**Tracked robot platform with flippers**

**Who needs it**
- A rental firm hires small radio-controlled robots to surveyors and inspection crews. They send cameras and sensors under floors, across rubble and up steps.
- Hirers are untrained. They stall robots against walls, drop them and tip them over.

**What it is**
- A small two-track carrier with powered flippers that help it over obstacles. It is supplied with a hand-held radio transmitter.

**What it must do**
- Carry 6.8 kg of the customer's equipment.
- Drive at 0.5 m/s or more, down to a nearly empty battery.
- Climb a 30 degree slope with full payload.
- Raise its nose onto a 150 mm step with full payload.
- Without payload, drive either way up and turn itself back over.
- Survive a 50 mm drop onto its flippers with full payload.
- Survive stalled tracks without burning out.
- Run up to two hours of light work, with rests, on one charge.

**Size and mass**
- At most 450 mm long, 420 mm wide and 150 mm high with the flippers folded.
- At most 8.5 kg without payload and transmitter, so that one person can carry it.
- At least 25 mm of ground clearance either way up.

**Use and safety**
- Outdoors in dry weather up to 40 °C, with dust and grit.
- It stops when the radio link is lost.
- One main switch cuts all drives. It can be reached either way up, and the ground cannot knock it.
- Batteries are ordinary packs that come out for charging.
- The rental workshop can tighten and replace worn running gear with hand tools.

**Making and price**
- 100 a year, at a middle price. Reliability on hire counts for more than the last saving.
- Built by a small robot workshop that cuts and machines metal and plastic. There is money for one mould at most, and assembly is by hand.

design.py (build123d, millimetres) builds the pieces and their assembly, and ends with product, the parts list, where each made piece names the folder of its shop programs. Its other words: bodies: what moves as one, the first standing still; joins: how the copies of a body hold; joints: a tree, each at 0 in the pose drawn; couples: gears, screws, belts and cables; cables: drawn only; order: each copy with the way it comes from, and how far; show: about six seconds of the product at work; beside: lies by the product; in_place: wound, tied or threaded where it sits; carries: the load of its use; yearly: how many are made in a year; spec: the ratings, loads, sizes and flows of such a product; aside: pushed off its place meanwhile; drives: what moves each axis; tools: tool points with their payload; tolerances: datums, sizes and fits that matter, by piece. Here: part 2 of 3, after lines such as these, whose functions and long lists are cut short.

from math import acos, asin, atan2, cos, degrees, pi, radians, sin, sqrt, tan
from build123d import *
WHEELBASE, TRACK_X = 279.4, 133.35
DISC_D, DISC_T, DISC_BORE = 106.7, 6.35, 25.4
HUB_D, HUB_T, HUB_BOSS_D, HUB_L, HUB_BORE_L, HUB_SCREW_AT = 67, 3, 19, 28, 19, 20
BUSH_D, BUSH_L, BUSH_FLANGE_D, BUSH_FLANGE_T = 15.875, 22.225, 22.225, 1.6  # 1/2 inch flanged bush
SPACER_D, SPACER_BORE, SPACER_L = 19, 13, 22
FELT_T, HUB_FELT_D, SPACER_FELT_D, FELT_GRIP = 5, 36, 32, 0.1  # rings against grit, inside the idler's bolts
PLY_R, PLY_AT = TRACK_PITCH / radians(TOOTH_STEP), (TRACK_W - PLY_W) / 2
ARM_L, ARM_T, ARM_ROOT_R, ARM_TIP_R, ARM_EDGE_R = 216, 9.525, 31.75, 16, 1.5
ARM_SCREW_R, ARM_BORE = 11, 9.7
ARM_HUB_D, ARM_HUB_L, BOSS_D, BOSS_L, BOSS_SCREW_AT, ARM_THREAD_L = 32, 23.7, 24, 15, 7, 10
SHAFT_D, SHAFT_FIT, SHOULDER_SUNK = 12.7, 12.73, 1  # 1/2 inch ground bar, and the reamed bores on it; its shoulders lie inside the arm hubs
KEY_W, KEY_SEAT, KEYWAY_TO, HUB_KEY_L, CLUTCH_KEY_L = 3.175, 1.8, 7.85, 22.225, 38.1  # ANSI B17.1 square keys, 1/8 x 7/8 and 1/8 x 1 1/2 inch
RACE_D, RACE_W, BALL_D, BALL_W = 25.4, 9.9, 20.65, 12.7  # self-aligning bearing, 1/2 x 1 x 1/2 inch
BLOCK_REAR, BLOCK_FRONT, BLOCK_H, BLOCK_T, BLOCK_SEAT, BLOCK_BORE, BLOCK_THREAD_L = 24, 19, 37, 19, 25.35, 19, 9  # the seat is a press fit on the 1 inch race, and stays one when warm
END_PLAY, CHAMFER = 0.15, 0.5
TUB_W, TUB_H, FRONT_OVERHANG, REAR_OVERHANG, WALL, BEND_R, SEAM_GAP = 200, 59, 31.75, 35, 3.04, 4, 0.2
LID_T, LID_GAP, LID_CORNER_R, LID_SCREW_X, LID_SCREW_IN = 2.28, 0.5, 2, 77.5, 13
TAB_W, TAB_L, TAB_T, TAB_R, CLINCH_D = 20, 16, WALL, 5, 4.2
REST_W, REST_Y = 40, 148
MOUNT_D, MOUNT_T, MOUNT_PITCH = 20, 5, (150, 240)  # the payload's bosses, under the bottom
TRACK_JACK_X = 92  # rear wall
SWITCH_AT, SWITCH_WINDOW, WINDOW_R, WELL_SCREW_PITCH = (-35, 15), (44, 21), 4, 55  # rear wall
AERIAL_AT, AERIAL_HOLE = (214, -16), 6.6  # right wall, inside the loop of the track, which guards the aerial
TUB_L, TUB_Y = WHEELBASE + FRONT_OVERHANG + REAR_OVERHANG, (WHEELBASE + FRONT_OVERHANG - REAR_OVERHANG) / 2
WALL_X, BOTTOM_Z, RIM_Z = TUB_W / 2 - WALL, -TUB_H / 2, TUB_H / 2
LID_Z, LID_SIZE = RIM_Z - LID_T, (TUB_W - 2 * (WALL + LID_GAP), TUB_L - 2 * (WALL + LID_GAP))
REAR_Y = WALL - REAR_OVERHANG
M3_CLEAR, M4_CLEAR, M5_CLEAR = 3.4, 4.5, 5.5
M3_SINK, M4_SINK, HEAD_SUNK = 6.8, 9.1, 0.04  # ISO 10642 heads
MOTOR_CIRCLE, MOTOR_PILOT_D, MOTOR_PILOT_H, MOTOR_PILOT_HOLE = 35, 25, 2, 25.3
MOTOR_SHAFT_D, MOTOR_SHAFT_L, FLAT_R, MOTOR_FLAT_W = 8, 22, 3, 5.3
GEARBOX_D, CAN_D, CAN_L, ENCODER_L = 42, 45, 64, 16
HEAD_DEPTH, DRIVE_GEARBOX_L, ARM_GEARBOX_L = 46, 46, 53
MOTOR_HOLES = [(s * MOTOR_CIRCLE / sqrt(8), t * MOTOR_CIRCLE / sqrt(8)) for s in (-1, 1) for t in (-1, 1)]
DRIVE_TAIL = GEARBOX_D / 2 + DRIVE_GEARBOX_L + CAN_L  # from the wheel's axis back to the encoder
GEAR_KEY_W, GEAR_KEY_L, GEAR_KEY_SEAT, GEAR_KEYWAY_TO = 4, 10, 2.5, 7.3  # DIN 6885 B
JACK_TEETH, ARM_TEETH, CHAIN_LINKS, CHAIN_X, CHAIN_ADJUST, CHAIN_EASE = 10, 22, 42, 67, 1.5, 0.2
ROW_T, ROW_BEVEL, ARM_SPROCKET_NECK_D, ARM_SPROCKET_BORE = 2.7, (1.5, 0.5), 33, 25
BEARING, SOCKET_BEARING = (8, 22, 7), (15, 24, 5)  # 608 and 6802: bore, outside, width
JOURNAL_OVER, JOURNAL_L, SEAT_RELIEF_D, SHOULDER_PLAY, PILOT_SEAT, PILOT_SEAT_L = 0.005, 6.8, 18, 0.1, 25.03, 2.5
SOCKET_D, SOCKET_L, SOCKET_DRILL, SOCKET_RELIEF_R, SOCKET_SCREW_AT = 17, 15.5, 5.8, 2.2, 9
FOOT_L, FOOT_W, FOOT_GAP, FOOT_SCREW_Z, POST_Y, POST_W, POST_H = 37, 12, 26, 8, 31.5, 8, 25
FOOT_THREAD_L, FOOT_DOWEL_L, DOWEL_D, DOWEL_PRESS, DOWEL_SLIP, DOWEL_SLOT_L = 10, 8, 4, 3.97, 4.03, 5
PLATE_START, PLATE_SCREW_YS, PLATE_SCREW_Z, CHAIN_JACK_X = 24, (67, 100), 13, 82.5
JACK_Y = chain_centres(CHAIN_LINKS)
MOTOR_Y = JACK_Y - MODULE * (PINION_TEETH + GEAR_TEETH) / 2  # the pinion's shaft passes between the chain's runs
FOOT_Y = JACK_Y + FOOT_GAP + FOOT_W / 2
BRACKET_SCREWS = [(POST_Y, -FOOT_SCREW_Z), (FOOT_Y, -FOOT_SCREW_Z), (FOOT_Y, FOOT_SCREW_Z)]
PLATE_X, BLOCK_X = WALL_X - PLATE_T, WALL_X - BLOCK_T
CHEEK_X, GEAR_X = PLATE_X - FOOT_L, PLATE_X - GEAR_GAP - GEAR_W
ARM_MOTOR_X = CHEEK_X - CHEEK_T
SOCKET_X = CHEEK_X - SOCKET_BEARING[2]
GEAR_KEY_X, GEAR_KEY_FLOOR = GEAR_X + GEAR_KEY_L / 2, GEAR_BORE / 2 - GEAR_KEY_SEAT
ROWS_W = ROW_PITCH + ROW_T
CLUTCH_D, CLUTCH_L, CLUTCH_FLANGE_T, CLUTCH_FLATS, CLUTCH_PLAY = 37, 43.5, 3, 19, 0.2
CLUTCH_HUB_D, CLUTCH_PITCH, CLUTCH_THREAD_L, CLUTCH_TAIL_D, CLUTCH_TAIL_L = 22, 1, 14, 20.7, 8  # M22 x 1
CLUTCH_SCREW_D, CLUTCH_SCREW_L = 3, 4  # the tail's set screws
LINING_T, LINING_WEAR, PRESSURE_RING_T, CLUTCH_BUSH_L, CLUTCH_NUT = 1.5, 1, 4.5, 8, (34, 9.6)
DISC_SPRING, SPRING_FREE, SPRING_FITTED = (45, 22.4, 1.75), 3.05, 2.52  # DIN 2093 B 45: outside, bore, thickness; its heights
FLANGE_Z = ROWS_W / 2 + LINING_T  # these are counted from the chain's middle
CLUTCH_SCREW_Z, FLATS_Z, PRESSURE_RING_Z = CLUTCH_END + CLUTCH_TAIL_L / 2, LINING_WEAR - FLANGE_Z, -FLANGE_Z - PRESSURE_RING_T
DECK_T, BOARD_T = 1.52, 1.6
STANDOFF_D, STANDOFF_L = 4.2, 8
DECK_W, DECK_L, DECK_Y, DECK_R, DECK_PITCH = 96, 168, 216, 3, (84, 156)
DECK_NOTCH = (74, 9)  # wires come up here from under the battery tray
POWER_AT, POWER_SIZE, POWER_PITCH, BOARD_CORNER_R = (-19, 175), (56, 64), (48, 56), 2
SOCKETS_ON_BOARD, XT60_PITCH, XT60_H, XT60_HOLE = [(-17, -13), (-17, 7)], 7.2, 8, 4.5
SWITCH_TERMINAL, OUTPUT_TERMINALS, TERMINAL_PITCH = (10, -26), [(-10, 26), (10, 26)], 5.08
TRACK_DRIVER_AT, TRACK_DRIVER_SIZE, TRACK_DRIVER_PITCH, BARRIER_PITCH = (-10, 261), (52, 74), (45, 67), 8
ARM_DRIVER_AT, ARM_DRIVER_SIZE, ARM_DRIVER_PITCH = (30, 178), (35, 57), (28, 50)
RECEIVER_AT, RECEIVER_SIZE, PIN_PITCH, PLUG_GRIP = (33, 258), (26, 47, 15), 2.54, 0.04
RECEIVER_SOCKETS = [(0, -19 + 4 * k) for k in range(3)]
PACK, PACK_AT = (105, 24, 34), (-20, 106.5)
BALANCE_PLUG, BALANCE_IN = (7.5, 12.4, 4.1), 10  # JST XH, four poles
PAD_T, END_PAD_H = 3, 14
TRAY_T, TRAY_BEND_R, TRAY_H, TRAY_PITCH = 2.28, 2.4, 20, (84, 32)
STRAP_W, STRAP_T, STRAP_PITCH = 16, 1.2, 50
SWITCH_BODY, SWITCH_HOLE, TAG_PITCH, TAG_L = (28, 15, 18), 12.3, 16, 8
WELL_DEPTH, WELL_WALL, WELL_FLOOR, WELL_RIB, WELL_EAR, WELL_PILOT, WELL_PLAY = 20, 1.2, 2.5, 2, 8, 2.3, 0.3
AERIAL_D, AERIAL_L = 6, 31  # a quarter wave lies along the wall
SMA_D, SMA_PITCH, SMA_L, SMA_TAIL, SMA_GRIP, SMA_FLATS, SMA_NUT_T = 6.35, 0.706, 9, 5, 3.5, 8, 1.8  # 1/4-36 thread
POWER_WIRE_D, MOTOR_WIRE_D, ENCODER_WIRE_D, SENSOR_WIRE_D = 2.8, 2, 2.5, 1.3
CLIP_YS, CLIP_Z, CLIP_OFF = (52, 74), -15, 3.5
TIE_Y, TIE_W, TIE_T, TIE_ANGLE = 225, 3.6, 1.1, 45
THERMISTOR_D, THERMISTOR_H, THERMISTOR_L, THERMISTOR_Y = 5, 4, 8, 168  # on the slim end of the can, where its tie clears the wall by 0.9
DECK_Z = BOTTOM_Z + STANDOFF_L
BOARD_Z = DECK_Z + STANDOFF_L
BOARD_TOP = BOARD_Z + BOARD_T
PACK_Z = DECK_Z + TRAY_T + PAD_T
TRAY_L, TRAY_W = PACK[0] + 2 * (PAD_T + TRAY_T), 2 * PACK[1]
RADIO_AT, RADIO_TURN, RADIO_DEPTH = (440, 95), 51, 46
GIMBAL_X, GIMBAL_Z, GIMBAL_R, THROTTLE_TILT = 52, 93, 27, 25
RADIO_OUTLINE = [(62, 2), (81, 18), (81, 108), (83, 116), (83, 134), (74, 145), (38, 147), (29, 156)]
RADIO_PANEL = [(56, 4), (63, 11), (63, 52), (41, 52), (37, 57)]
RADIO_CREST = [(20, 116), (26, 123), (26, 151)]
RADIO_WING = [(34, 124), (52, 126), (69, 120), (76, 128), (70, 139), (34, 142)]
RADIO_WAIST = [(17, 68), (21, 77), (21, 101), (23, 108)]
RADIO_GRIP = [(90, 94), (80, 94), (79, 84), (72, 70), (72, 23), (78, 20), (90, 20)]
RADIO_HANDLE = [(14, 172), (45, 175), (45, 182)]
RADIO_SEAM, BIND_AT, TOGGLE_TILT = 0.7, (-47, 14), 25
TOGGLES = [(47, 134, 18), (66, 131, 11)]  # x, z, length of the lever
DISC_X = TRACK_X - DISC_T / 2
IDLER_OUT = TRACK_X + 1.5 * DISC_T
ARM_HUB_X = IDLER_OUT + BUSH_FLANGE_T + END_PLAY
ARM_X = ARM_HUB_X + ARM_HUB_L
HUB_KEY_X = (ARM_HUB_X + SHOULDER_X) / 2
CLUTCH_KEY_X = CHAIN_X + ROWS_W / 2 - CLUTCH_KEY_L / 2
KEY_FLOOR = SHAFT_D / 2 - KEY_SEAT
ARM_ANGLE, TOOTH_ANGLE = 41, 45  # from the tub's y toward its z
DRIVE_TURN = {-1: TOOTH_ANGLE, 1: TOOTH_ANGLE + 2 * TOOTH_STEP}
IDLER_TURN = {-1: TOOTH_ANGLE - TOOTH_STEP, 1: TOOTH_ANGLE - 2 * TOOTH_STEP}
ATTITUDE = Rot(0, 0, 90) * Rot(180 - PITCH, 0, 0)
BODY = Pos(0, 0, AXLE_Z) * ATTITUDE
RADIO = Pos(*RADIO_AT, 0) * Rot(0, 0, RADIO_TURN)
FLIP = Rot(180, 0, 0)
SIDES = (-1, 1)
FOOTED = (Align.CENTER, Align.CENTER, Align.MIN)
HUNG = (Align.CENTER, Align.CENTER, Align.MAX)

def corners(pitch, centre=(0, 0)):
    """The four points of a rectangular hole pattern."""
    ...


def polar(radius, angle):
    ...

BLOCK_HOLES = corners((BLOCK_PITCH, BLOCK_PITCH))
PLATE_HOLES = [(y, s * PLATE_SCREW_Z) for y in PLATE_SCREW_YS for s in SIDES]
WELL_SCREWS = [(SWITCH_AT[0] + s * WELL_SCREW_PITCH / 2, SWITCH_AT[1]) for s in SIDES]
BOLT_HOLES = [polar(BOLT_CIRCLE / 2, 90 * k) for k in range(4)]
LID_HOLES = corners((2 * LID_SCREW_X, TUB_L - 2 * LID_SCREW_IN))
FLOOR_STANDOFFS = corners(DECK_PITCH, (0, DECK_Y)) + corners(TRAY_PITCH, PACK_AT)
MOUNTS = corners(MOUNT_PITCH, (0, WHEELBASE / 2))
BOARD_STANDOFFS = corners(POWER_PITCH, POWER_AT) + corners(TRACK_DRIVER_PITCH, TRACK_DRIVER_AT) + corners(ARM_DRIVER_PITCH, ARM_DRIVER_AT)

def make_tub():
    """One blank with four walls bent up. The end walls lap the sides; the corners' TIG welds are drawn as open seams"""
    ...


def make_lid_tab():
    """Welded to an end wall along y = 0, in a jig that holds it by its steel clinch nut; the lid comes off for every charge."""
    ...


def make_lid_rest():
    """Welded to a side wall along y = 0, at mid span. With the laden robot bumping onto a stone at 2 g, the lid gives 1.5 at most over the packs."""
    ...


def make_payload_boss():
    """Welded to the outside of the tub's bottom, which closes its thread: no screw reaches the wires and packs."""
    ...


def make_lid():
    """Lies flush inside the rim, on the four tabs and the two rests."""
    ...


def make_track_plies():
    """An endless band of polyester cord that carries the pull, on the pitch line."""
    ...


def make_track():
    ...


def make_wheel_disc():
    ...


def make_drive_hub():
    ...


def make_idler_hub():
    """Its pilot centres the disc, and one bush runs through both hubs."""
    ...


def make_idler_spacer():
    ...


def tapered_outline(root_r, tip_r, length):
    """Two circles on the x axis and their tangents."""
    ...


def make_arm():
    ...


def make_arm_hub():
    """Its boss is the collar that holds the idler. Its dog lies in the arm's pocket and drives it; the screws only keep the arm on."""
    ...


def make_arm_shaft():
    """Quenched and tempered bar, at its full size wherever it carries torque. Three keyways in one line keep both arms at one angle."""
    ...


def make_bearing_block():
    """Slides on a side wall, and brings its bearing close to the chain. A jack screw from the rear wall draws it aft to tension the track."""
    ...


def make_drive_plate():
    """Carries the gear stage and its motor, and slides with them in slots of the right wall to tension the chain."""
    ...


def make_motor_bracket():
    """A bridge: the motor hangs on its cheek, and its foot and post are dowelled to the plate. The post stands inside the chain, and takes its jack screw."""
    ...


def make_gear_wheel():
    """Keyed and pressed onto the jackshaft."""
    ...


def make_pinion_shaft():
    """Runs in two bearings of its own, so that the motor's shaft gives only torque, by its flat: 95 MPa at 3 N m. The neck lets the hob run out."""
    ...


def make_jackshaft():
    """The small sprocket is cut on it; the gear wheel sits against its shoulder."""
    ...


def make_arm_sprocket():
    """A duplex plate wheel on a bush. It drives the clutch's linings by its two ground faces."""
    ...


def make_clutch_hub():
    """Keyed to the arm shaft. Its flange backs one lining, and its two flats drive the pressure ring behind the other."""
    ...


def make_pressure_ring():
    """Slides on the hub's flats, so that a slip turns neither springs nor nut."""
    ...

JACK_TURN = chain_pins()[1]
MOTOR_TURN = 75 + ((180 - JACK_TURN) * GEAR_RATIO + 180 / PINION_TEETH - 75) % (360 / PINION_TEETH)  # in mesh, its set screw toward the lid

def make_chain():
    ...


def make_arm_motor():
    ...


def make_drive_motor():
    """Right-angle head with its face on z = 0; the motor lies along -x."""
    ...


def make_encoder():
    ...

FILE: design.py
def make_motor_shaft():
    with BuildPart() as shaft:
        with Locations((0, 0, -20)):
            Cylinder(MOTOR_SHAFT_D / 2 - 0.015, 20 + MOTOR_SHAFT_L, align=FOOTED)
        chamfer(shaft.edges().sort_by(Axis.Z)[-1], CHAMFER)
        with Locations((FLAT_R, 0, MOTOR_PILOT_H + 0.1)):
            Box(MOTOR_SHAFT_D, MOTOR_SHAFT_D, MOTOR_SHAFT_L, align=(Align.MIN, Align.CENTER, Align.MIN), mode=Mode.SUBTRACT)
    return shaft.part


def make_idler_bush():
    """Sintered bronze, 0.05 over its nominal sizes; the flange stands on z = 0."""
    with BuildPart() as bush:
        Cylinder(BUSH_D / 2 + 0.025, BUSH_L - BUSH_FLANGE_T, align=HUNG)
        chamfer(bush.edges().sort_by(Axis.Z)[0], 0.3)
        Cylinder(BUSH_FLANGE_D / 2, BUSH_FLANGE_T, align=FOOTED)
        Hole(SHAFT_D / 2 + 0.025)
    return bush.part


def make_bearing_race():
    with BuildPart() as race:
        Cylinder(RACE_D / 2, RACE_W)
        chamfer(race.edges().filter_by(GeomType.CIRCLE), 0.3)
        Sphere(BALL_D / 2 + 0.01, mode=Mode.SUBTRACT)
    return race.part


def make_bearing_ball():
    """Sintered bronze: the arm shaft turns in it, and it tilts in its race to suit the walls."""
    with BuildPart() as ball:
        Sphere(BALL_D / 2)
        Cylinder(BALL_D, BALL_W, mode=Mode.INTERSECT)
        Hole(SHAFT_D / 2 + 0.025)
    return ball.part


def make_bearing_rings(bore, outside, width):
    """A sealed ball bearing as its inner ring, and its outer ring with balls and seals."""
    split = bore + 0.32 * (outside - bore)
    with BuildPart() as outer:
        add(make_sleeve(outside, split + 0.5, width))
        chamfer(outer.edges().filter_by(GeomType.CIRCLE).group_by(SortBy.RADIUS)[-1], 0.3)
    return make_sleeve(split, bore, width), outer.part


def make_clutch_bush():
    """0.05 over its nominal sizes."""
    with BuildPart() as bush:
        Cylinder(ARM_SPROCKET_BORE / 2 + 0.025, CLUTCH_BUSH_L)
        Hole(CLUTCH_HUB_D / 2 + 0.025)
    return bush.part


def make_disc_spring():
    """As fitted, with its rim on z = 0."""
    rim, bore, thickness = DISC_SPRING[0] / 2, DISC_SPRING[1] / 2, DISC_SPRING[2]
    with BuildPart() as spring:
        with BuildSketch(Plane.XZ):
            Polygon((rim, 0), (rim, thickness), (bore, SPRING_FITTED), (bore, SPRING_FITTED - thickness), align=None)
        revolve(axis=Axis.Z)
    return spring.part


def make_clutch_nut():
    """Slotted for a hook spanner, with a nylon ring under its crown."""
    outside, high = CLUTCH_NUT
    with BuildPart() as nut:
        Cylinder(outside / 2, high, align=FOOTED)
        chamfer(nut.edges().sort_by(Axis.Z)[-1], 3)
        Hole(CLUTCH_HUB_D / 2)
        with PolarLocations(outside / 2, 4):
            Box(4, 4, high, align=FOOTED, mode=Mode.SUBTRACT)
    return nut.part


def make_key(length, width=KEY_W, floor=KEY_FLOOR):
    with BuildPart() as key:
        with BuildSketch(Plane.YZ.offset(floor)):
            Rectangle(width - 0.02, length - 0.1)
        extrude(amount=width)
    return key.part


# ---------------------------------------------------------------- electrics

def make_electronics_plate():
    with BuildPart() as plate:
        with BuildSketch():
            RectangleRounded(DECK_W, DECK_L, DECK_R)
            with Locations((0, -DECK_L / 2)):
                RectangleRounded(DECK_NOTCH[0], 2 * DECK_NOTCH[1], DECK_R, mode=Mode.SUBTRACT)
            with Locations(*corners(DECK_PITCH)):
                Circle(M3_CLEAR / 2, mode=Mode.SUBTRACT)
            with Locations(*[(x, y - DECK_Y) for x, y in BOARD_STANDOFFS]):
                Circle(STANDOFF_D / 2, mode=Mode.SUBTRACT)
        extrude(amount=DECK_T)
    return plate.part


def make_battery_tray():
    """Its turned-up ends stop the packs; two straps are stuck to its underside before it goes in, and close over the packs."""
    with BuildPart() as tray:
        with BuildSketch(Plane.XZ):
            RectangleRounded(TRAY_L, 4 * TRAY_H, TRAY_BEND_R + TRAY_T, align=(Align.CENTER, Align.MIN))
            with Locations((0, TRAY_T)):
                RectangleRounded(TRAY_L - 2 * TRAY_T, 4 * TRAY_H, TRAY_BEND_R, align=(Align.CENTER, Align.MIN), mode=Mode.SUBTRACT)
            Rectangle(TRAY_L, TRAY_H, align=(Align.CENTER, Align.MIN), mode=Mode.INTERSECT)
        extrude(amount=TRAY_W / 2, both=True)
        with Locations(*[(x, y, TRAY_T) for x, y in corners(TRAY_PITCH)]):
            CounterSinkHole(M3_CLEAR / 2, M3_SINK / 2, counter_sink_angle=90)
    return tray.part


def make_pad(length):
    """Self-adhesive foam, as wide as the tray."""
    with BuildPart() as pad:
        with BuildSketch():
            RectangleRounded(length, TRAY_W, 2)
        extrude(amount=PAD_T)
    return pad.part


def make_battery_pad():
    return make_pad(PACK[0])


def make_battery_end_pad():
    return make_pad(END_PAD_H)


def make_pack():
    with BuildPart() as pack:
        Box(*PACK, align=FOOTED)
        fillet(pack.edges(), 2)
    return pack.part


def make_strap():
    high = TRAY_T + PAD_T + PACK[2]
    with BuildPart() as strap:
        with BuildSketch(Plane.YZ):
            with Locations((0, high / 2)):
                RectangleRounded(TRAY_W + 2 * STRAP_T, high + 2 * STRAP_T, STRAP_T + 0.1)
                Rectangle(TRAY_W, high, mode=Mode.SUBTRACT)
        extrude(amount=STRAP_W / 2, both=True)
    return strap.part


def make_board(size, pitch):
    with BuildPart() as board:
        with BuildSketch():
            RectangleRounded(*size, BOARD_CORNER_R)
            with Locations(*corners(pitch)):
                Circle(3.2 / 2, mode=Mode.SUBTRACT)
        extrude(amount=BOARD_T)
    return board.part


def make_power_board():
    """Joins the two packs in series, and feeds both drivers through the fuse and the main switch."""
    with BuildPart() as board:
        add(make_board(POWER_SIZE, POWER_PITCH))
        with Locations(*SOCKETS_ON_BOARD):
            with GridLocations(0, XT60_PITCH, 1, 2):
                Hole(XT60_HOLE / 2)
    return board.part


def make_heat_sink(width, length, high, slant):
    with BuildPart() as sink:
        Box(width, length, high, align=FOOTED)
        with Locations(Pos(0, 0, 3) * Rot(0, 0, slant)):
            with GridLocations(4, 0, 17, 1):
                Box(2.4, 2 * (width + length), high, align=FOOTED, mode=Mode.SUBTRACT)
    return sink.part


def make_terminal_strip(poles):
    """Barrier strip along x; its wires come from -y."""
    with BuildPart() as strip:
        Box(poles * BARRIER_PITCH + 1.2, 12, 13, align=FOOTED)
        with Locations((0, -1, 7)):
            with GridLocations(BARRIER_PITCH, 0, poles, 1):
                Box(BARRIER_PITCH - 1.2, 10, 7, align=FOOTED, mode=Mode.SUBTRACT)
                Cylinder(2.8, 3, align=FOOTED)
    return strip.part


def make_capacitor():
    with BuildPart() as can:
        Cylinder(4, 11, align=FOOTED)
        fillet(can.edges().sort_by(Axis.Z)[-1], 0.6)
    return can.part


def make_header(poles):
    """Shrouded pin header; two bevelled corners in the shroud key the plug."""
    with BuildPart() as header:
        Box(poles * PIN_PITCH + 2, PIN_PITCH + 2, 6, align=FOOTED)
        with Locations((0, 0, 2)):
            add(make_signal_plug(poles, -PLUG_GRIP), mode=Mode.SUBTRACT)
    return header.part


def make_signal_plug(poles, over=0):
    with BuildPart() as plug:
        Box(poles * PIN_PITCH + over, PIN_PITCH + over, 12, align=FOOTED)
        chamfer(plug.edges().filter_by(Axis.Z).group_by(Axis.Y)[-1], 0.6)
    return plug.part


def make_receiver():
    with BuildPart() as case:
        Box(*RECEIVER_SIZE, align=FOOTED)
        fillet(case.edges().filter_by(Axis.Z), 2)
        with Locations(*[(x, y, RECEIVER_SIZE[2] - 6) for x, y in RECEIVER_SOCKETS]):
            add(make_signal_plug(3, -PLUG_GRIP), mode=Mode.SUBTRACT)
    return case.part


def xt60_outline(inset):
    """The keyed section of an XT60 connector, its poles along y."""
    with BuildSketch() as outline:
        Rectangle(8.2 - 2 * inset, 15.6 - 2 * inset)
        chamfer(outline.vertices().group_by(Axis.Y)[-1], 2.6 - inset / 2)
    return outline.sketch


def make_xt60_socket():
    with BuildPart() as socket:
        extrude(xt60_outline(0), amount=XT60_H + 4)
        extrude(Pos(0, 0, 4) * xt60_outline(0.7 + PLUG_GRIP / 2), amount=XT60_H, mode=Mode.SUBTRACT)
        with GridLocations(0, XT60_PITCH, 1, 2):  # solder pins
            Cylinder(XT60_HOLE / 2 - 0.1, 3, align=HUNG)
    return socket.part


def make_xt60_plug():
    with BuildPart() as plug:
        extrude(xt60_outline(0.7), amount=XT60_H)
        extrude(Pos(0, 0, XT60_H) * xt60_outline(0), amount=XT60_H)
    return plug.part


def make_switch():
    """Locking toggle switch with an M12 neck; its body lies under z = 0."""
    with BuildPart() as switch:
        Box(*SWITCH_BODY, align=HUNG)
        with Locations(*[(s * TAG_PITCH / 2, 0, -SWITCH_BODY[2]) for s in SIDES]):
            Box(0.8, 6.3, TAG_L, align=HUNG)
        Cylinder(6, 10, align=FOOTED)
        with Locations(Pos(0, 0, 8) * Rot(0, 14, 0)):
            Cone(1.8, 2.8, 14, align=FOOTED)
        fillet(switch.edges().sort_by(Axis.Z)[-1], 2)
    return switch.part


def make_switch_well():
    """Lies behind the rear wall's window, its mouth on z = 0, and sinks the whole lever inside the wall's outer face."""
    with BuildPart() as well:
        with BuildSketch():
            RectangleRounded(*[size + 2 * WELL_WALL for size in SWITCH_WINDOW], WINDOW_R + WELL_WALL)
        extrude(amount=-WELL_DEPTH)
        with BuildSketch():
            SlotCenterToCenter(WELL_SCREW_PITCH, WELL_EAR)
        extrude(amount=-WELL_EAR)
        with BuildSketch():
            RectangleRounded(*SWITCH_WINDOW, WINDOW_R)
        extrude(amount=WELL_FLOOR - WELL_DEPTH, mode=Mode.SUBTRACT)
        with Locations((0, 0, -WELL_DEPTH)):  # two ribs keep the switch from turning
            with GridLocations(SWITCH_BODY[0] + WELL_PLAY + WELL_RIB, 0, 2, 1):
                Box(WELL_RIB, SWITCH_BODY[1], WELL_RIB, align=HUNG)
        Hole(SWITCH_HOLE / 2)
        with GridLocations(WELL_SCREW_PITCH, 0, 2, 1):
            Hole(WELL_PILOT / 2)
    return well.part


def make_aerial_socket():
    """SMA bulkhead socket on the receiver's lead; its hexagon lies under z = 0."""
    with BuildPart() as socket:
        with BuildSketch():
            RegularPolygon(SMA_FLATS / 2, 6, major_radius=False)
        extrude(amount=-2)
        Cylinder(2, SMA_TAIL, align=HUNG)
        Cylinder(SMA_D / 2, SMA_L, align=FOOTED)
    return socket.part


def make_aerial():
    """Right-angle stub; its coupling nut screws down on the socket's end at z = 0."""
    with BuildPart() as aerial:
        with Locations((0, 0, -SMA_GRIP)):
            Cylinder(SMA_FLATS / 2, SMA_GRIP + AERIAL_D, align=FOOTED)
        Cylinder(SMA_D / 2, SMA_GRIP, align=HUNG, mode=Mode.SUBTRACT)
        with Locations(Pos(0, 0, AERIAL_D / 2) * Rot(0, -90, 0)):
            Cylinder(AERIAL_D / 2 - 0.2, AERIAL_L, align=FOOTED)
        fillet(aerial.edges().sort_by(Axis.X)[0], 2)
    return aerial.part


def make_balance_plug():
    with BuildPart() as plug:
        Box(*BALANCE_PLUG, align=FOOTED)
    return plug.part


def make_cable_clip():
    """Its base sticks to a wall on x = 0; two power wires run through it along z."""
    with BuildPart() as clip:
        Box(1.5, 12, 16, align=(Align.MIN, Align.CENTER, Align.CENTER))
        with BuildSketch():
            with Locations((CLIP_OFF, 0)):
                SlotCenterToCenter(POWER_WIRE_D, POWER_WIRE_D + 2.6, rotation=90)
                SlotCenterToCenter(POWER_WIRE_D, POWER_WIRE_D + 0.2, rotation=90, mode=Mode.SUBTRACT)
        extrude(amount=3, both=True)
    return clip.part


def make_cable_tie(held_d, held_h):
    """Round a 42 mm part of a drive motor, and a lead or sensor of that diameter and height on its +x side."""
    motor, held, reach = GEARBOX_D / 2, held_d / 2, (GEARBOX_D - held_d) / 2 + held_h
    with BuildPart() as tie:
        extrude(tapered_outline(motor + TIE_T, held + TIE_T, reach), amount=TIE_W / 2, both=True)
        extrude(tapered_outline(motor, held, reach), amount=TIE_W, both=True, mode=Mode.SUBTRACT)
    return tie.part


def make_thermistor():
    """Potted in a metal saddle, which is bedded in heat paste on a drive motor's can; the can is round z."""
    with BuildPart() as thermistor:
        with Locations(((GEARBOX_D - THERMISTOR_D) / 2 + THERMISTOR_H, 0)):
            Cylinder(THERMISTOR_D / 2, THERMISTOR_L)
        Cylinder(GEARBOX_D / 2, THERMISTOR_L, mode=Mode.SUBTRACT)
    return thermistor.part


# ---------------------------------------------------------------- transmitter: its face on y = 0, looking toward -y

def mirrored(points):
    """A counter-clockwise outline from its right half."""
    return points + [(-x, z) for x, z in points[::-1]]


def make_radio_body(inset=0):
    with BuildPart() as body:
        with BuildSketch(Plane.XZ.offset(-inset)):
            Polygon(*mirrored(RADIO_OUTLINE), align=None)
            offset(amount=-inset, kind=Kind.INTERSECTION)
        extrude(amount=2 * inset - RADIO_DEPTH)
        chamfer(body.faces().sort_by(Axis.Y)[0].edges() + body.faces().sort_by(Axis.Y)[-1].edges(), 4)
    return body.part


def make_radio_seams():
    """Round the two side grips."""
    with BuildPart() as seams:
        with BuildSketch(Plane.XZ):
            Polygon(*RADIO_GRIP, align=None)
            offset(amount=-RADIO_SEAM, kind=Kind.INTERSECTION, mode=Mode.SUBTRACT)
            mirror(about=Plane.YZ)
        extrude(amount=-RADIO_DEPTH)
        add(make_radio_body(RADIO_SEAM), mode=Mode.SUBTRACT)
    return seams.part


def make_radio_case():
    with BuildPart() as case:
        add(make_radio_body())
        add(make_radio_seams(), mode=Mode.SUBTRACT)
        with BuildSketch(Plane.YZ):  # the top falls toward the back
            Polygon((RADIO_DEPTH, 132), (RADIO_DEPTH, 160), (18, 160), align=None)
        extrude(amount=90, both=True, mode=Mode.SUBTRACT)
        with BuildSketch(Plane.XZ):  # display panel, crest and switch plates
            Polygon(*mirrored(RADIO_PANEL), align=None)
            Polygon(*mirrored([(x + 3, z - 3 * (z < 150) + 1) for x, z in RADIO_CREST]), align=None)
            Polygon(*RADIO_WING, align=None)
            Polygon(*[(-x, z) for x, z in RADIO_WING[::-1]], align=None)
        extrude(amount=1, both=True)
        with BuildSketch(Plane.XZ.offset(1)):  # display, bind button, and the power slide's slot
            with Locations((0, 29)):
                Rectangle(68, 32)
            with Locations(BIND_AT):
                Circle(6)
            with Locations((54, 10.5)):
                Rectangle(9, 4)
        extrude(amount=-2, mode=Mode.SUBTRACT)
        with BuildSketch(Plane.XZ):  # sunk waist between the gimbals, and the buzzer's slot
            Polygon(*mirrored(RADIO_WAIST), align=None)
        extrude(amount=-RADIO_SEAM, mode=Mode.SUBTRACT)
        with Locations((0, 0, 105.5)):
            Box(34, 4, 1.5, mode=Mode.SUBTRACT)
        with Locations(*[Pos(s * GIMBAL_X, 0, GIMBAL_Z) * Rot(90, 0, 0) for s in SIDES]):  # gimbals, with their centre ticks
            Cylinder(GIMBAL_R + 1, 6)
            with Locations((0, 0, -2)):
                Cone(GIMBAL_R - 6, GIMBAL_R - 2, 5, align=FOOTED, mode=Mode.SUBTRACT)
                with GridLocations(0, 35, 1, 2):
                    Box(RADIO_SEAM, 5, 1, mode=Mode.SUBTRACT)
            Box(33, 24, 20, mode=Mode.SUBTRACT)
            with Locations((0, 0, -12)):
                Cylinder(11, 30, rotation=(0, 90, 0))
                Sphere(12.5)
        with BuildSketch(*[Plane.YZ.offset(s * RADIO_HANDLE[-1][0]) for s in SIDES]):  # carrying handle, on two pads
            Polygon((16, 142), (40, 134), (68, 168), (68, 182), (57, 183), (50, 172), align=None)
        extrude(amount=4.5, both=True)
        with Locations(*[(s * RADIO_HANDLE[-1][0], 18, 146) for s in SIDES]):
            Box(20, 14, 6)
        with BuildSketch(Plane.XZ.offset(-62)):
            Polygon((0, 174), *mirrored(RADIO_HANDLE), align=None)
        extrude(amount=4.5, both=True)
        with Locations((0, 18, 146)):  # aerial, with a step at its foot
            Box(38, 22, 12, align=FOOTED)
        with BuildSketch(Plane.XY.offset(158)):
            with Locations((0, 18)):
                RectangleRounded(14, 14, 2)
        extrude(amount=29, taper=3)
        with BuildSketch(Plane.YZ):
            Polygon((9, 158), (13, 158), (13, 167), (9, 163), align=None)
        extrude(amount=5.5, both=True)
        with Locations(*[(x, y, 0) for x, y in corners((110, 30), (0, RADIO_DEPTH / 2))]):  # feet
            Box(9, 6, 3, align=FOOTED)
        with Locations((0, RADIO_DEPTH, 50)):  # battery door
            Box(70, 12, 60)
    return case.part


def make_radio_crest():
    """The bright plate under the two knobs."""
    with BuildPart() as crest:
        with BuildSketch(Plane.XZ):
            Polygon(*mirrored(RADIO_CREST), align=None)
        extrude(amount=1.5)
        with BuildSketch(Plane.XZ.offset(1)):
            Polygon(*mirrored([(17, 120), (20, 124), (20, 128), (17, 132)]), align=None)
            Polygon((0, 139), (8, 142), (8, 143), (0, 140), (-8, 143), (-8, 142), align=None)
        extrude(amount=1, mode=Mode.SUBTRACT)
    return crest.part


def make_radio_control(profile, flutes, flute_r, flute_z):
    """A knob or stick, turned from radii and heights, and fluted from that height up."""
    with BuildPart() as control:
        with BuildSketch(Plane.XZ):
            Polygon((0, 0), *profile, (0, profile[-1][1]), align=None)
        revolve(axis=Axis.Z)
        with Locations((0, 0, flute_z)):
            with PolarLocations(flute_r, flutes):
                Box(1, 1, profile[-1][1], rotation=(0, 0, 45), align=FOOTED, mode=Mode.SUBTRACT)
    return control.part


def make_radio_toggle(length):
    """Its flat lever is thrown upward."""
    with BuildPart() as toggle:
        Cylinder(4.5, 2, align=FOOTED)
        Cylinder(3, 5, align=FOOTED)
        with Locations(Pos(0, 0, 3) * Rot(-TOGGLE_TILT, 0, 0)):
            Box(4, 2, length, align=FOOTED)
    return toggle.part


def make_radio_slide(width, high, proud, ribs=0):
    """Ribbed across its width; without ribs it is the display's glass."""
    with BuildPart() as slide:
        Box(width, high, proud, align=FOOTED)
        chamfer(slide.edges().group_by(Axis.Z)[-1], min(proud, high) / 4)
        if ribs:
            with Locations((0, 0, proud)):
                with GridLocations(0, high / (ribs + 1), 1, ribs):
                    Box(width, RADIO_SEAM, 1.5, mode=Mode.SUBTRACT)
    return slide.part


def make_radio_key():
    with BuildPart() as key:
        with BuildSketch():
            Polygon((-5, -2.2), (1.5, -2.2), (5, 2.2), (-1.5, 2.2), align=None)
        extrude(amount=1, both=True)
    return key.part


def make_radio_button():
    with BuildPart() as button:
        Cylinder(4, 2, align=FOOTED)
        fillet(button.edges().sort_by(Axis.Z)[-1], 0.8)
    return button.part


def make_radio_eye():
    """The neck strap's eye, under a ribbed tongue."""
    with BuildPart() as eye:
        Box(10, 28, 2.5, align=FOOTED)
        with Locations((0, 9, 2.5)):
            with GridLocations(0, 2.4, 1, 4):
                Box(10, 1.2, 1, align=FOOTED)
        with Locations((0, -4, 6)):
            Cylinder(6, 4, rotation=(0, 90, 0))
            Cylinder(3, 4, rotation=(0, 90, 0), mode=Mode.SUBTRACT)
    return eye.part


# ---------------------------------------------------------------- standard fasteners

def make_screw(d, length, head_d, head_h, key, dome=0.4):
    """Socket cap or pan head; it bears on z = 0."""
    with BuildPart() as screw:
        Cylinder(head_d / 2, head_h, align=FOOTED)
        fillet(screw.edges().sort_by(Axis.Z)[-1], dome)
        Cylinder(d / 2, length, align=HUNG)
        with BuildSketch(Plane.XY.offset(head_h)):
            if key:
                RegularPolygon(key / 2, 6, major_radius=False)
            else:  # cross recess
                Rectangle(d, d / 5)
                Rectangle(d / 5, d)
        extrude(amount=-0.55 * head_h, mode=Mode.SUBTRACT)
    return screw.part


def make_sunk_screw(d, length, key):
    with BuildPart() as screw:
        Cone(d / 2, 1.12 * d, 0.62 * d, align=HUNG)
        Cylinder(d / 2, length, align=HUNG)
        with BuildSketch():
            RegularPolygon(key / 2, 6, major_radius=False)
        extrude(amount=-0.45 * d, mode=Mode.SUBTRACT)
    return screw.part


def make_set_screw(length, d=4):
    with BuildPart() as screw:
        Cylinder(d / 2, length, align=HUNG)
        chamfer(screw.edges().sort_by(Axis.Z)[0], d / 9)
        with BuildSketch():
            RegularPolygon(d / 4, 6, major_radius=False)
        extrude(amount=-1.5, mode=Mode.SUBTRACT)
    return screw.part


def make_hexagon(flats, high):
    with BuildPart() as hexagon:
        Cylinder(flats * 0.58, high, align=FOOTED)
        chamfer(hexagon.edges().sort_by(Axis.Z)[-1], flats * 0.045, flats * 0.075)
        with BuildSketch():
            RegularPolygon(flats / 2, 6, major_radius=False)
        extrude(amount=high, mode=Mode.INTERSECT)
    return hexagon.part


def make_bolt(d, length, flats, head_h):
    with BuildPart() as bolt:
        add(make_hexagon(flats, head_h))
        Cylinder(d / 2, length, align=HUNG)
    return bolt.part


def make_nut(d, flats, high, locking=0):
    with BuildPart() as nut:
        add(make_hexagon(flats, high))
        if locking:
            with Locations((0, 0, high)):
                Cone(0.47 * flats, 0.4 * flats, locking, align=FOOTED)
        Hole(d / 2)
    return nut.part


def make_sleeve(outside, bore, high):
    """A washer, a felt ring or a clinch standoff."""
    with BuildPart() as sleeve:
        Cylinder(outside / 2, high, align=FOOTED)
        Hole(bore / 2)
    return sleeve.part


def make_clinch_nut():
    with BuildPart() as nut:
        Cylinder(6.3 / 2, 1.5, align=FOOTED)
        Cylinder(CLINCH_D / 2, 0.9, align=HUNG)
        Hole(3 / 2)
    return nut.part

def make_dowel():
    with BuildPart() as dowel:
        Cylinder(DOWEL_D / 2, 12, align=FOOTED)
        chamfer(dowel.edges().filter_by(GeomType.CIRCLE), 0.4)
    return dowel.part


# ---------------------------------------------------------------- places

def across(side, x, y=0, turn=0):
    """On an axis across the robot, x from the middle: z points out to that side, x is turned from forward."""
    return BODY * Plane((side * x, y, 0), (0, *polar(1, turn)), (side, 0, 0)).location


def radial(radius, along=0):
    """For a screw that points at the axis from +x."""
    return Pos(radius, 0, along) * Rot(0, 90, 0)


def inside(x, y, z, turn=0):
    return BODY * Pos(x, y, z) * Rot(0, 0, turn)


def rear_wall(place):
    """On the rear wall's inner face, z pointing out."""
    return BODY * Pos(place[0], REAR_Y, place[1]) * Rot(90, 0, 0)


def aerial_place(out=0):
    """So far out from the right wall's inner face."""
    return across(1, WALL_X + out) * Pos(*AERIAL_AT)


def on_clutch(z, turn=0):
    return across(1, CHAIN_X + z, 0, ARM_ANGLE + turn)


def on_drive_motor(side, y, angle):
    """On a drive motor's axis, z along it; x points inward, and up by that angle."""
    return inside(side * ENCODER_X, y, 0) * Rot(90, 0, 90 + side * (90 - angle))


def radio_face(x, z, proud=0):
    return RADIO * Pos(x, -proud, z) * Rot(90, 0, 0)


def on_board(board, x, y, z=0):
    return board[0] + x, board[1] + y, BOARD_TOP + z


def point(x, y, z):
    return [round(v, 3) for v in (BODY * Pos(x, y, z)).position]


def way(x, y, z):
    return [round(v, 5) for v in (ATTITUDE * Pos(x, y, z)).position]


WASHER_T = 0.8
KEY_TOP = KEY_FLOOR + KEY_W
PACK_END, ARM_MOTOR_TAGS = PACK_AT[0] - PACK[0] / 2, ARM_MOTOR_X - ARM_GEARBOX_L - CAN_L - 5
ENCODER_X, ENCODER_Y = WALL_X - HEAD_DEPTH / 2, WHEELBASE - DRIVE_TAIL - ENCODER_L / 2
JACK_X = PLATE_X - FOOT_L / 2
BEARING_PLACES = [(CHEEK_X + SHOULDER_PLAY - BEARING[2], JACK_Y), (PLATE_X - SHOULDER_PLAY, JACK_Y), (PLATE_X - SHOULDER_PLAY, MOTOR_Y)]
SET_SCREWS = [(0, KEY_TOP), (90, SHAFT_D / 2)]  # turn from the key, and what the tip bears on
DRIVE_FLAT = {side: DRIVE_TURN[side] + 45 * side for side in SIDES}
WALL_SCREWS = [(s, *hole) for s in SIDES for hole in BLOCK_HOLES] + [(1, *hole) for hole in PLATE_HOLES]
ENCODER_HEADERS = [on_board(TRACK_DRIVER_AT, x, 24) for x in (-14, 14)]
THERMISTOR_HEADERS = [on_board(TRACK_DRIVER_AT, x, 31) for x in (-15, 15)]
SIGNAL_HEADERS = [on_board(TRACK_DRIVER_AT, x, 31) for x in (-6, 6)] + [on_board(ARM_DRIVER_AT, 0, 11)]
RECEIVER_PLUGS = [(RECEIVER_AT[0] + x, RECEIVER_AT[1] + y, DECK_Z + DECK_T + RECEIVER_SIZE[2] - 6) for x, y in RECEIVER_SOCKETS]
SOCKETS = [on_board(POWER_AT, *place) for place in SOCKETS_ON_BOARD]

if __name__ == "__main__":
    lid_tab, track, wheel_disc, drive_hub, idler_hub = make_lid_tab(), make_track(), make_wheel_disc(), make_drive_hub(), make_idler_hub()
    spacer, arm, arm_hub, hub_key, plies = make_idler_spacer(), make_arm(), make_arm_hub(), make_key(HUB_KEY_L), make_track_plies()
    drive_motor, encoder, motor_shaft = make_drive_motor(), make_encoder(), make_motor_shaft()
    bush, bearing_block, race, ball = make_idler_bush(), make_bearing_block(), make_bearing_race(), make_bearing_ball()
    (inner_ring, outer_ring), (socket_inner_ring, socket_outer_ring) = make_bearing_rings(*BEARING), make_bearing_rings(*SOCKET_BEARING)
    lining, disc_spring, clutch_screw = make_sleeve(CLUTCH_D, CLUTCH_HUB_D + CLUTCH_PLAY, LINING_T), make_disc_spring(), make_set_screw(CLUTCH_SCREW_L, CLUTCH_SCREW_D)
    thermistor, thermistor_tie, thermistor_header, thermistor_plug = make_thermistor(), make_cable_tie(THERMISTOR_D, THERMISTOR_H), make_header(2), make_signal_plug(2)
    lid_rest, clinch_nut, well_screw = make_lid_rest(), make_clinch_nut(), make_screw(2.9, 9.5, 5.5, 2.4, 0, 1.2)
    pack, strap, capacitor, arm_terminals = make_pack(), make_strap(), make_capacitor(), make_terminal_strip(2)
    balance_plug, cable_clip, cable_tie = make_balance_plug(), make_cable_clip(), make_cable_tie(ENCODER_WIRE_D, ENCODER_WIRE_D)
    end_pad, xt60_socket, xt60_plug = make_battery_end_pad(), make_xt60_socket(), make_xt60_plug()
    payload_boss, shaft_felt = make_payload_boss(), make_sleeve(BLOCK_BORE, SHAFT_FIT, FELT_T)
    hub_felt, spacer_felt = make_sleeve(HUB_FELT_D, BOSS_D, FELT_T), make_sleeve(SPACER_FELT_D, SPACER_D - FELT_GRIP, FELT_T)
    encoder_header, signal_header, encoder_plug, signal_plug = make_header(4), make_header(3), make_signal_plug(4), make_signal_plug(3)
    drive_bolt, idler_bolt, lock_nut = make_bolt(6, 20, 10, 4), make_bolt(6, 30, 10, 4), make_nut(6, 10, 5.2, 1.8)
    tension_screw = make_bolt(4, 10, 7, 2.8)  # a spanner nips them up behind the idlers, once the jack screws have set the tension
    track_jack_screw, arm_motor_screw = make_screw(4, 20, 7, 4, 3), make_screw(4, 18, 7, 4, 3)
    pan_m4, pan_m3 = make_screw(4, 8, 8, 3.1, 0, 1.6), make_screw(3, 6, 5.6, 2.4, 0, 1.2)
    arm_screw, hub_screw = make_screw(5, 12, 8.5, 5, 4), make_screw(5, 8, 8.5, 5, 4)
    sunk_m3, bracket_screw, set_screw = make_sunk_screw(3, 8, 2), make_sunk_screw(4, 16, 2.5), make_set_screw(5)
    washer, dowel, standoff = make_sleeve(9, 4.3, WASHER_T), make_dowel(), make_sleeve(STANDOFF_D, 3, STANDOFF_L)
    knob = make_radio_control([(8, 0), (7.5, 2), (6, 2), (5.8, 11), (4.8, 12)], 18, 6.1, 3)
    stick = make_radio_control([(2, 0), (2, 6), (4, 8), (4, 15), (3.4, 16), (4.2, 17), (4.2, 23), (3, 24)], 10, 4, 19)
    trim, key = make_radio_slide(4, 9, 3, 4), make_radio_key()
    long_toggle, short_toggle = [make_radio_toggle(length) for _, _, length in TOGGLES]

    assembly = Compound(children=[
        BODY * make_tub(),  # Tub-1
        *[inside(x, TUB_Y + t * (TUB_L / 2 - WALL), LID_Z - TAB_T, 90 + 90 * t) * lid_tab for x in (-LID_SCREW_X, LID_SCREW_X) for t in SIDES],  # Lid tab
        *[inside(x, TUB_Y + y, LID_Z - TAB_T) * FLIP * clinch_nut for x, y in LID_HOLES],  # Lid nut
        *[inside(s * WALL_X, REST_Y, LID_Z - TAB_T, 90 * s) * lid_rest for s in SIDES],  # Lid rest
        inside(0, TUB_Y, LID_Z) * make_lid(),  # Lid-1
        *[inside(x, TUB_Y + y, RIM_Z - HEAD_SUNK) * sunk_m3 for x, y in LID_HOLES],  # Lid screw, nylon patch
        *[inside(x, y, BOTTOM_Z) * standoff for x, y in FLOOR_STANDOFFS],  # Floor standoff
        *[inside(x, y, BOTTOM_Z) * FLIP * payload_boss for x, y in MOUNTS],  # Payload boss
        *[inside(x, y, BOTTOM_Z - MOUNT_T) * FLIP * set_screw for x, y in MOUNTS],  # Payload set screw, nylon patch

        *[across(s, WALL_X, WHEELBASE) * drive_motor for s in SIDES],  # Drive motor
        *[across(s, WALL_X - HEAD_DEPTH / 2, WHEELBASE - DRIVE_TAIL) * Rot(0, 90, 0) * encoder for s in SIDES],  # Drive encoder
        *[across(s, WALL_X, WHEELBASE, DRIVE_FLAT[s]) * motor_shaft for s in SIDES],  # Drive motor shaft
        *[across(s, TUB_W / 2, WHEELBASE) * Pos(*hole) * pan_m4 for s in SIDES for hole in MOTOR_HOLES],  # Drive motor screw, thread lock
        *[across(s, DISC_X, WHEELBASE, DRIVE_TURN[s]) * drive_hub for s in SIDES],  # Drive hub
        *[across(s, DISC_X - HUB_SCREW_AT, WHEELBASE, DRIVE_FLAT[s]) * radial(FLAT_R + 8) * hub_screw for s in SIDES],  # Hub screw, thread lock
        *[across(s, DISC_X, y, turn[s]) * wheel_disc for y, turn in ((WHEELBASE, DRIVE_TURN), (0, IDLER_TURN)) for s in SIDES],  # Wheel disc
        *[across(s, DISC_X + DISC_T, WHEELBASE, DRIVE_TURN[s]) * Pos(*hole) * drive_bolt for s in SIDES for hole in BOLT_HOLES],  # Drive wheel bolt
        *[across(s, DISC_X - HUB_T, WHEELBASE, DRIVE_TURN[s]) * Pos(*hole) * FLIP * lock_nut for s in SIDES for hole in BOLT_HOLES],  # Drive wheel nut
        *[across(s, TRACK_X, 0, IDLER_TURN[s]) * face * Pos(0, 0, DISC_T / 2) * idler_hub for s in SIDES for face in (FLIP, Pos())],  # Idler hub
        *[across(s, IDLER_OUT) * bush for s in SIDES],  # Idler bush
        *[across(s, IDLER_OUT, 0, IDLER_TURN[s]) * Pos(*hole) * idler_bolt for s in SIDES for hole in BOLT_HOLES],  # Idler bolt
        *[across(s, DISC_X - DISC_T, 0, IDLER_TURN[s]) * Pos(*hole) * FLIP * lock_nut for s in SIDES for hole in BOLT_HOLES],  # Idler nut
        *[across(s, TUB_W / 2) * spacer for s in SIDES],  # Idler spacer
        *[across(s, TRACK_X - 1.5 * DISC_T - FELT_T) * spacer_felt for s in SIDES],  # Spacer felt
        *[across(1, s * TRACK_X) * track for s in SIDES],  # Track
        *[across(1, s * TRACK_X + t * PLY_AT) * plies for s in SIDES for t in SIDES],  # Track plies

        across(1, 0, 0, ARM_ANGLE) * make_arm_shaft(),  # Arm shaft-1
        *[across(s, HUB_KEY_X, 0, ARM_ANGLE) * hub_key for s in SIDES],  # Hub key
        *[across(s, ARM_HUB_X, 0, ARM_ANGLE) * arm_hub for s in SIDES],  # Arm hub
        *[across(s, IDLER_OUT) * hub_felt for s in SIDES],  # Arm hub felt
        *[across(s, ARM_HUB_X, 0, ARM_ANGLE) * Rot(0, 0, turn) * radial(tip + 5, BOSS_SCREW_AT) * set_screw for s in SIDES for turn, tip in SET_SCREWS],  # Hub set screw, thread lock
        *[across(s, ARM_X, 0, ARM_ANGLE) * arm for s in SIDES],  # Flipper arm
        *[across(s, ARM_X + ARM_T, 0, ARM_ANGLE) * Pos(0, t * ARM_SCREW_R) * arm_screw for s in SIDES for t in SIDES],  # Arm screw, thread lock

        *[across(s, BLOCK_X) * bearing_block for s in SIDES],  # Bearing block
        *[across(s, WALL_X - FELT_T) * shaft_felt for s in SIDES],  # Shaft felt
        *[across(s, BLOCK_X + RACE_W / 2) * race for s in SIDES],  # Shaft bearing race
        *[across(s, BLOCK_X + RACE_W / 2) * ball for s in SIDES],  # Shaft bearing ball
        *[across(s, TUB_W / 2) * Pos(y, z) * washer for s, y, z in WALL_SCREWS],  # Tension washer
        *[across(s, TUB_W / 2 + WASHER_T) * Pos(y, z) * tension_screw for s, y, z in WALL_SCREWS],  # Tension screw, nylon patch
        *[rear_wall((s * TRACK_JACK_X, 0)) * Pos(0, 0, WALL) * washer for s in SIDES],  # Track jack washer
        *[rear_wall((s * TRACK_JACK_X, 0)) * Pos(0, 0, WALL + WASHER_T) * track_jack_screw for s in SIDES],  # Track jack screw, nylon patch
        across(1, PLATE_X) * make_drive_plate(),  # Drive plate-1
        across(1, ARM_MOTOR_X) * make_motor_bracket(),  # Motor bracket-1
        *[across(1, PLATE_X - 6, y) * dowel for y in (POST_Y, FOOT_Y)],  # Dowel
        *[across(1, WALL_X - 0.07) * Pos(*hole) * bracket_screw for hole in BRACKET_SCREWS],  # Bracket screw, thread lock
        inside(CHAIN_JACK_X, BLOCK_FRONT + 2.8, FOOT_SCREW_Z) * Rot(90, 0, 0) * make_bolt(4, 16, 7, 2.8),  # Chain jack screw, nylon patch-1
        across(1, ARM_MOTOR_X, MOTOR_Y) * make_arm_motor(),  # Arm motor-1
        across(1, ARM_MOTOR_X, MOTOR_Y, MOTOR_TURN + 180) * motor_shaft,  # Arm motor shaft-1
        *[across(1, CHEEK_X, MOTOR_Y) * Pos(*hole) * arm_motor_screw for hole in MOTOR_HOLES],  # Arm motor screw, thread lock
        across(1, SOCKET_X, MOTOR_Y, MOTOR_TURN) * make_pinion_shaft(),  # Pinion shaft-1
        across(1, SOCKET_X, MOTOR_Y, MOTOR_TURN) * radial(MOTOR_SHAFT_D / 2 + 5, SOCKET_SCREW_AT) * set_screw,  # Pinion set screw, thread lock-1
        across(1, SOCKET_X, MOTOR_Y) * socket_inner_ring,  # Socket bearing inner ring-1
        across(1, SOCKET_X, MOTOR_Y) * socket_outer_ring,  # Socket bearing outer ring-1
        *[across(1, *place) * inner_ring for place in BEARING_PLACES],  # Gear bearing inner ring
        *[across(1, *place) * outer_ring for place in BEARING_PLACES],  # Gear bearing outer ring
        across(1, CHAIN_X, JACK_Y, JACK_TURN) * make_jackshaft(),  # Jackshaft-1
        across(1, GEAR_KEY_X, JACK_Y, JACK_TURN) * make_key(GEAR_KEY_L, GEAR_KEY_W, GEAR_KEY_FLOOR),  # Gear key-1
        across(1, GEAR_X, JACK_Y, JACK_TURN) * make_gear_wheel(),  # Gear wheel-1
        on_clutch(0) * make_arm_sprocket(),  # Arm sprocket-1
        on_clutch(0) * make_clutch_bush(),  # Sprocket bush-1
        on_clutch(0) * make_clutch_hub(),  # Clutch hub-1
        *[on_clutch(z) * lining for z in (ROWS_W / 2, -FLANGE_Z)],  # Clutch lining
        on_clutch(PRESSURE_RING_Z) * make_pressure_ring(),  # Pressure ring-1
        *[on_clutch(PRESSURE_RING_Z - SPRING_FITTED) * face * disc_spring for face in (Pos(), FLIP)],  # Disc spring
        on_clutch(PRESSURE_RING_Z - 2 * SPRING_FITTED) * FLIP * make_clutch_nut(),  # Clutch nut-1
        across(1, CLUTCH_KEY_X, 0, ARM_ANGLE) * make_key(CLUTCH_KEY_L),  # Clutch key-1
        *[on_clutch(CLUTCH_SCREW_Z, turn) * radial(tip + CLUTCH_SCREW_L) * clutch_screw for turn, tip in SET_SCREWS],  # Clutch set screw, thread lock
        across(1, CHAIN_X) * make_chain(),  # Arm chain-1

        inside(0, DECK_Y, DECK_Z) * make_electronics_plate(),  # Electronics plate-1
        *[inside(x, y, DECK_Z + DECK_T) * pan_m3 for x, y in corners(DECK_PITCH, (0, DECK_Y))],  # Plate screw, thread lock
        *[inside(x, y, DECK_Z) * standoff for x, y in BOARD_STANDOFFS],  # Board standoff
        *[inside(x, y, BOARD_TOP) * pan_m3 for x, y in BOARD_STANDOFFS],  # Board screw, thread lock
        inside(*POWER_AT, BOARD_Z) * make_power_board(),  # Power board-1
        *[inside(*place) * xt60_socket for place in SOCKETS],  # Battery socket
        *[inside(*place) * Pos(0, 0, 4) * xt60_plug for place in SOCKETS],  # Battery plug
        inside(*TRACK_DRIVER_AT, BOARD_Z) * make_board(TRACK_DRIVER_SIZE, TRACK_DRIVER_PITCH),  # Track driver board-1
        inside(*on_board(TRACK_DRIVER_AT, 0, 5)) * make_heat_sink(50, 26, 12, 45),  # Track driver heat sink-1
        inside(*on_board(TRACK_DRIVER_AT, 0, -23.5)) * make_terminal_strip(6),  # Track driver terminals-1
        *[inside(*on_board(TRACK_DRIVER_AT, x, -12.7)) * capacitor for x in (-13.5, -4.5, 4.5, 13.5)],  # Track driver capacitor
        *[inside(*place) * encoder_header for place in ENCODER_HEADERS],  # Track driver encoder header
        *[inside(*place) * thermistor_header for place in THERMISTOR_HEADERS],  # Track driver thermistor header
        *[inside(*place) * signal_header for place in SIGNAL_HEADERS[:2]],  # Track driver signal header
        inside(*ARM_DRIVER_AT, BOARD_Z) * make_board(ARM_DRIVER_SIZE, ARM_DRIVER_PITCH),  # Arm driver board-1
        inside(*on_board(ARM_DRIVER_AT, 0, -4)) * make_heat_sink(33.6, 20, 10, 0),  # Arm driver heat sink-1
        *[inside(*on_board(ARM_DRIVER_AT, 0, 22 * t), 90 + 90 * t) * arm_terminals for t in SIDES],  # Arm driver terminals
        inside(*SIGNAL_HEADERS[2]) * signal_header,  # Arm driver signal header-1
        inside(*RECEIVER_AT, DECK_Z + DECK_T) * make_receiver(),  # Receiver-1
        *[inside(*place) * Pos(0, 0, 2) * encoder_plug for place in ENCODER_HEADERS],  # Encoder plug
        *[inside(*place) * Pos(0, 0, 2) * thermistor_plug for place in THERMISTOR_HEADERS],  # Thermistor plug
        *[inside(*place) * Pos(0, 0, 2) * signal_plug for place in SIGNAL_HEADERS],  # Driver plug
        *[inside(*place) * signal_plug for place in RECEIVER_PLUGS],  # Receiver plug
        inside(*PACK_AT, DECK_Z) * make_battery_tray(),  # Battery tray-1
        *[inside(x, y, DECK_Z + TRAY_T - HEAD_SUNK) * sunk_m3 for x, y in corners(TRAY_PITCH, PACK_AT)],  # Tray screw, thread lock
        inside(*PACK_AT, DECK_Z + TRAY_T) * make_battery_pad(),  # Battery pad-1
        *[inside(PACK_AT[0] + s * PACK[0] / 2, PACK_AT[1], DECK_Z + TRAY_H - END_PAD_H / 2) * Rot(0, 90 * s, 0) * end_pad for s in SIDES],  # Battery end pad
        *[inside(PACK_AT[0], PACK_AT[1] + s * PACK[1] / 2, PACK_Z) * pack for s in SIDES],  # Battery
        *[inside(PACK_END + BALANCE_IN, PACK_AT[1] + s * PACK[1] / 2, PACK_Z + PACK[2]) * balance_plug for s in SIDES],  # Balance plug
        *[inside(PACK_AT[0] + s * STRAP_PITCH / 2, PACK_AT[1], DECK_Z) * strap for s in SIDES],  # Battery strap
        rear_wall(SWITCH_AT) * make_switch_well(),  # Switch well-1
        *[rear_wall(place) * Pos(0, 0, WALL) * well_screw for place in WELL_SCREWS],  # Well screw
        rear_wall(SWITCH_AT) * Pos(0, 0, -WELL_DEPTH) * make_switch(),  # Main switch-1
        rear_wall(SWITCH_AT) * Pos(0, 0, WELL_FLOOR - WELL_DEPTH) * make_nut(12, 14, 2.5),  # Switch nut-1
        aerial_place() * make_aerial_socket(),  # Aerial socket-1
        aerial_place(WALL) * make_nut(SMA_D, SMA_FLATS, SMA_NUT_T),  # Aerial nut-1
        aerial_place(SMA_L) * make_aerial(),  # Aerial-1
        *[inside(-WALL_X, y, CLIP_Z) * Rot(90, 0, 0) * cable_clip for y in CLIP_YS],  # Cable clip
        *[on_drive_motor(s, TIE_Y, TIE_ANGLE) * cable_tie for s in SIDES],  # Cable tie
        *[on_drive_motor(s, THERMISTOR_Y, TIE_ANGLE) * thermistor for s in SIDES],  # Motor thermistor
        *[on_drive_motor(s, THERMISTOR_Y, TIE_ANGLE) * thermistor_tie for s in SIDES],  # Thermistor tie

        RADIO * make_radio_case(),  # Transmitter case-1
        RADIO * Pos(0, -1, 0) * make_radio_crest(),  # Transmitter crest-1
        radio_face(0, 29, -1) * make_radio_slide(68, 32, 1),  # Transmitter display-1
        radio_face(0, 89, -RADIO_SEAM) * make_radio_eye(),  # Transmitter eye-1
        radio_face(54, 20, 1) * make_radio_slide(9, 15, 3, 6),  # Transmitter power slide-1
        radio_face(*BIND_AT, -1) * make_radio_button(),  # Transmitter bind button-1
        *[radio_face(s * 16.5, 142, 2.5) * knob for s in SIDES],  # Transmitter knob
        *[radio_face(s * TOGGLES[0][0], TOGGLES[0][1], 1) * long_toggle for s in SIDES],  # Transmitter long toggle
        *[radio_face(s * TOGGLES[1][0], TOGGLES[1][1], 1) * short_toggle for s in SIDES],  # Transmitter short toggle
        *[radio_face(s * GIMBAL_X, GIMBAL_Z, -12) * Rot(tilt, 0, 0) * Pos(0, 0, 12.5) * stick for s, tilt in ((-1, THROTTLE_TILT), (1, 0))],  # Transmitter stick
        *[radio_face(s * x, z, -sunk) * Rot(0, 0, turn) * trim for s in SIDES for x, z, sunk, turn in ((GIMBAL_X, 59, 0, 90), (18, 88, RADIO_SEAM, 0))],  # Transmitter trim
        *[radio_face(s * 53, z, 2) * Rot(0, 90 - 90 * s, 0) * key for s in SIDES for z in (47, 37)],  # Transmitter key
    ])


# ---------------------------------------------------------------- wiring

AFT, FORE, LEFT, RIGHT, UP, DOWN = (0, -1, 0), (0, 1, 0), (-1, 0, 0), (1, 0, 0), (0, 0, 1), (0, 0, -1)
CLAMP_Z, BARRIER_Z, FLOOR_LANE_Z = BOARD_TOP + 5, BOARD_TOP + 8.3, BOTTOM_Z + WALL + 1.5
POLES = ((-1, "red"), (1, "black"))


def wire(d, colour, *stations):
    return {"d": d, "finish": f"{colour} plastic", "through": [["chassis", point(*at), way(*Vector(heading).normalized())] for at, heading in stations]}


def board_terminal(place, pole):
    """The mouth of a screw terminal on the power board."""
    return POWER_AT[0] + place[0] + pole * TERMINAL_PITCH / 2, POWER_AT[1] + place[1] * 1.2, CLAMP_Z


def track_terminal(number):
    return TRACK_DRIVER_AT[0] + (number - 3.5) * BARRIER_PITCH, TRACK_DRIVER_AT[1] - 27.4, BARRIER_Z


def arm_terminal(end, pole):
    return ARM_DRIVER_AT[0] + pole * BARRIER_PITCH / 2, ARM_DRIVER_AT[1] + end * 25.9, BARRIER_Z


def plug_top(place, high=14):
    return place[0], place[1], place[2] + high


def battery_lead(pack, pole, colour):
    """Round the pack's end, flat over the packs and inboard of the left encoder, 5 or more under the lid; within the pack's own 120 mm."""
    x, y, z = plug_top(SOCKETS[pack], 4 + 2 * XT60_H)
    start, y = PACK_AT[1] + (pack - 0.5) * PACK[1] + 2 + 1.6 * pole, y + pole * XT60_PITCH / 2
    over, lane, level = start + 7.5, x - 5 - 6.4 * pack - 1.6 * pole, PACK_Z + PACK[2] + STRAP_T + POWER_WIRE_D / 2 + 0.2
    return wire(POWER_WIRE_D, colour, ((PACK_END, start, 2), LEFT), ((PACK_END - 9, (start + over) / 2, (2 + level) / 2), (0, 0.35, 1)), ((PACK_END, over, level), (1, 0.1, 0)),
                ((PACK_END + 12, over, level), RIGHT), ((lane, over + 30 - 12 * pack, level), FORE), ((lane, y - 14, level), FORE), ((x, y, z), DOWN))


def balance_lead(side):
    y, top = PACK_AT[1] + side * PACK[1] / 2 - 5, PACK_Z + PACK[2] + BALANCE_PLUG[2] / 2
    return wire(1.3, "white", ((PACK_END, y, top - 14), LEFT), ((PACK_END - 7, y, top - 7), UP), ((PACK_END + BALANCE_IN - BALANCE_PLUG[0] / 2, y, top), RIGHT))


def under_tray(lane_y, end, ahead):
    """Along the floor under the battery tray, and up through the plate's notch, so far ahead of its terminal."""
    return [((PACK_END, lane_y, FLOOR_LANE_Z), RIGHT), ((end[0] - 10, lane_y, FLOOR_LANE_Z), RIGHT), ((end[0], lane_y + 10, FLOOR_LANE_Z), FORE),
            ((end[0], end[1] - ahead - 9, FLOOR_LANE_Z), FORE), ((end[0], end[1] - ahead, (FLOOR_LANE_Z + end[2]) / 2), UP), (end, FORE)]
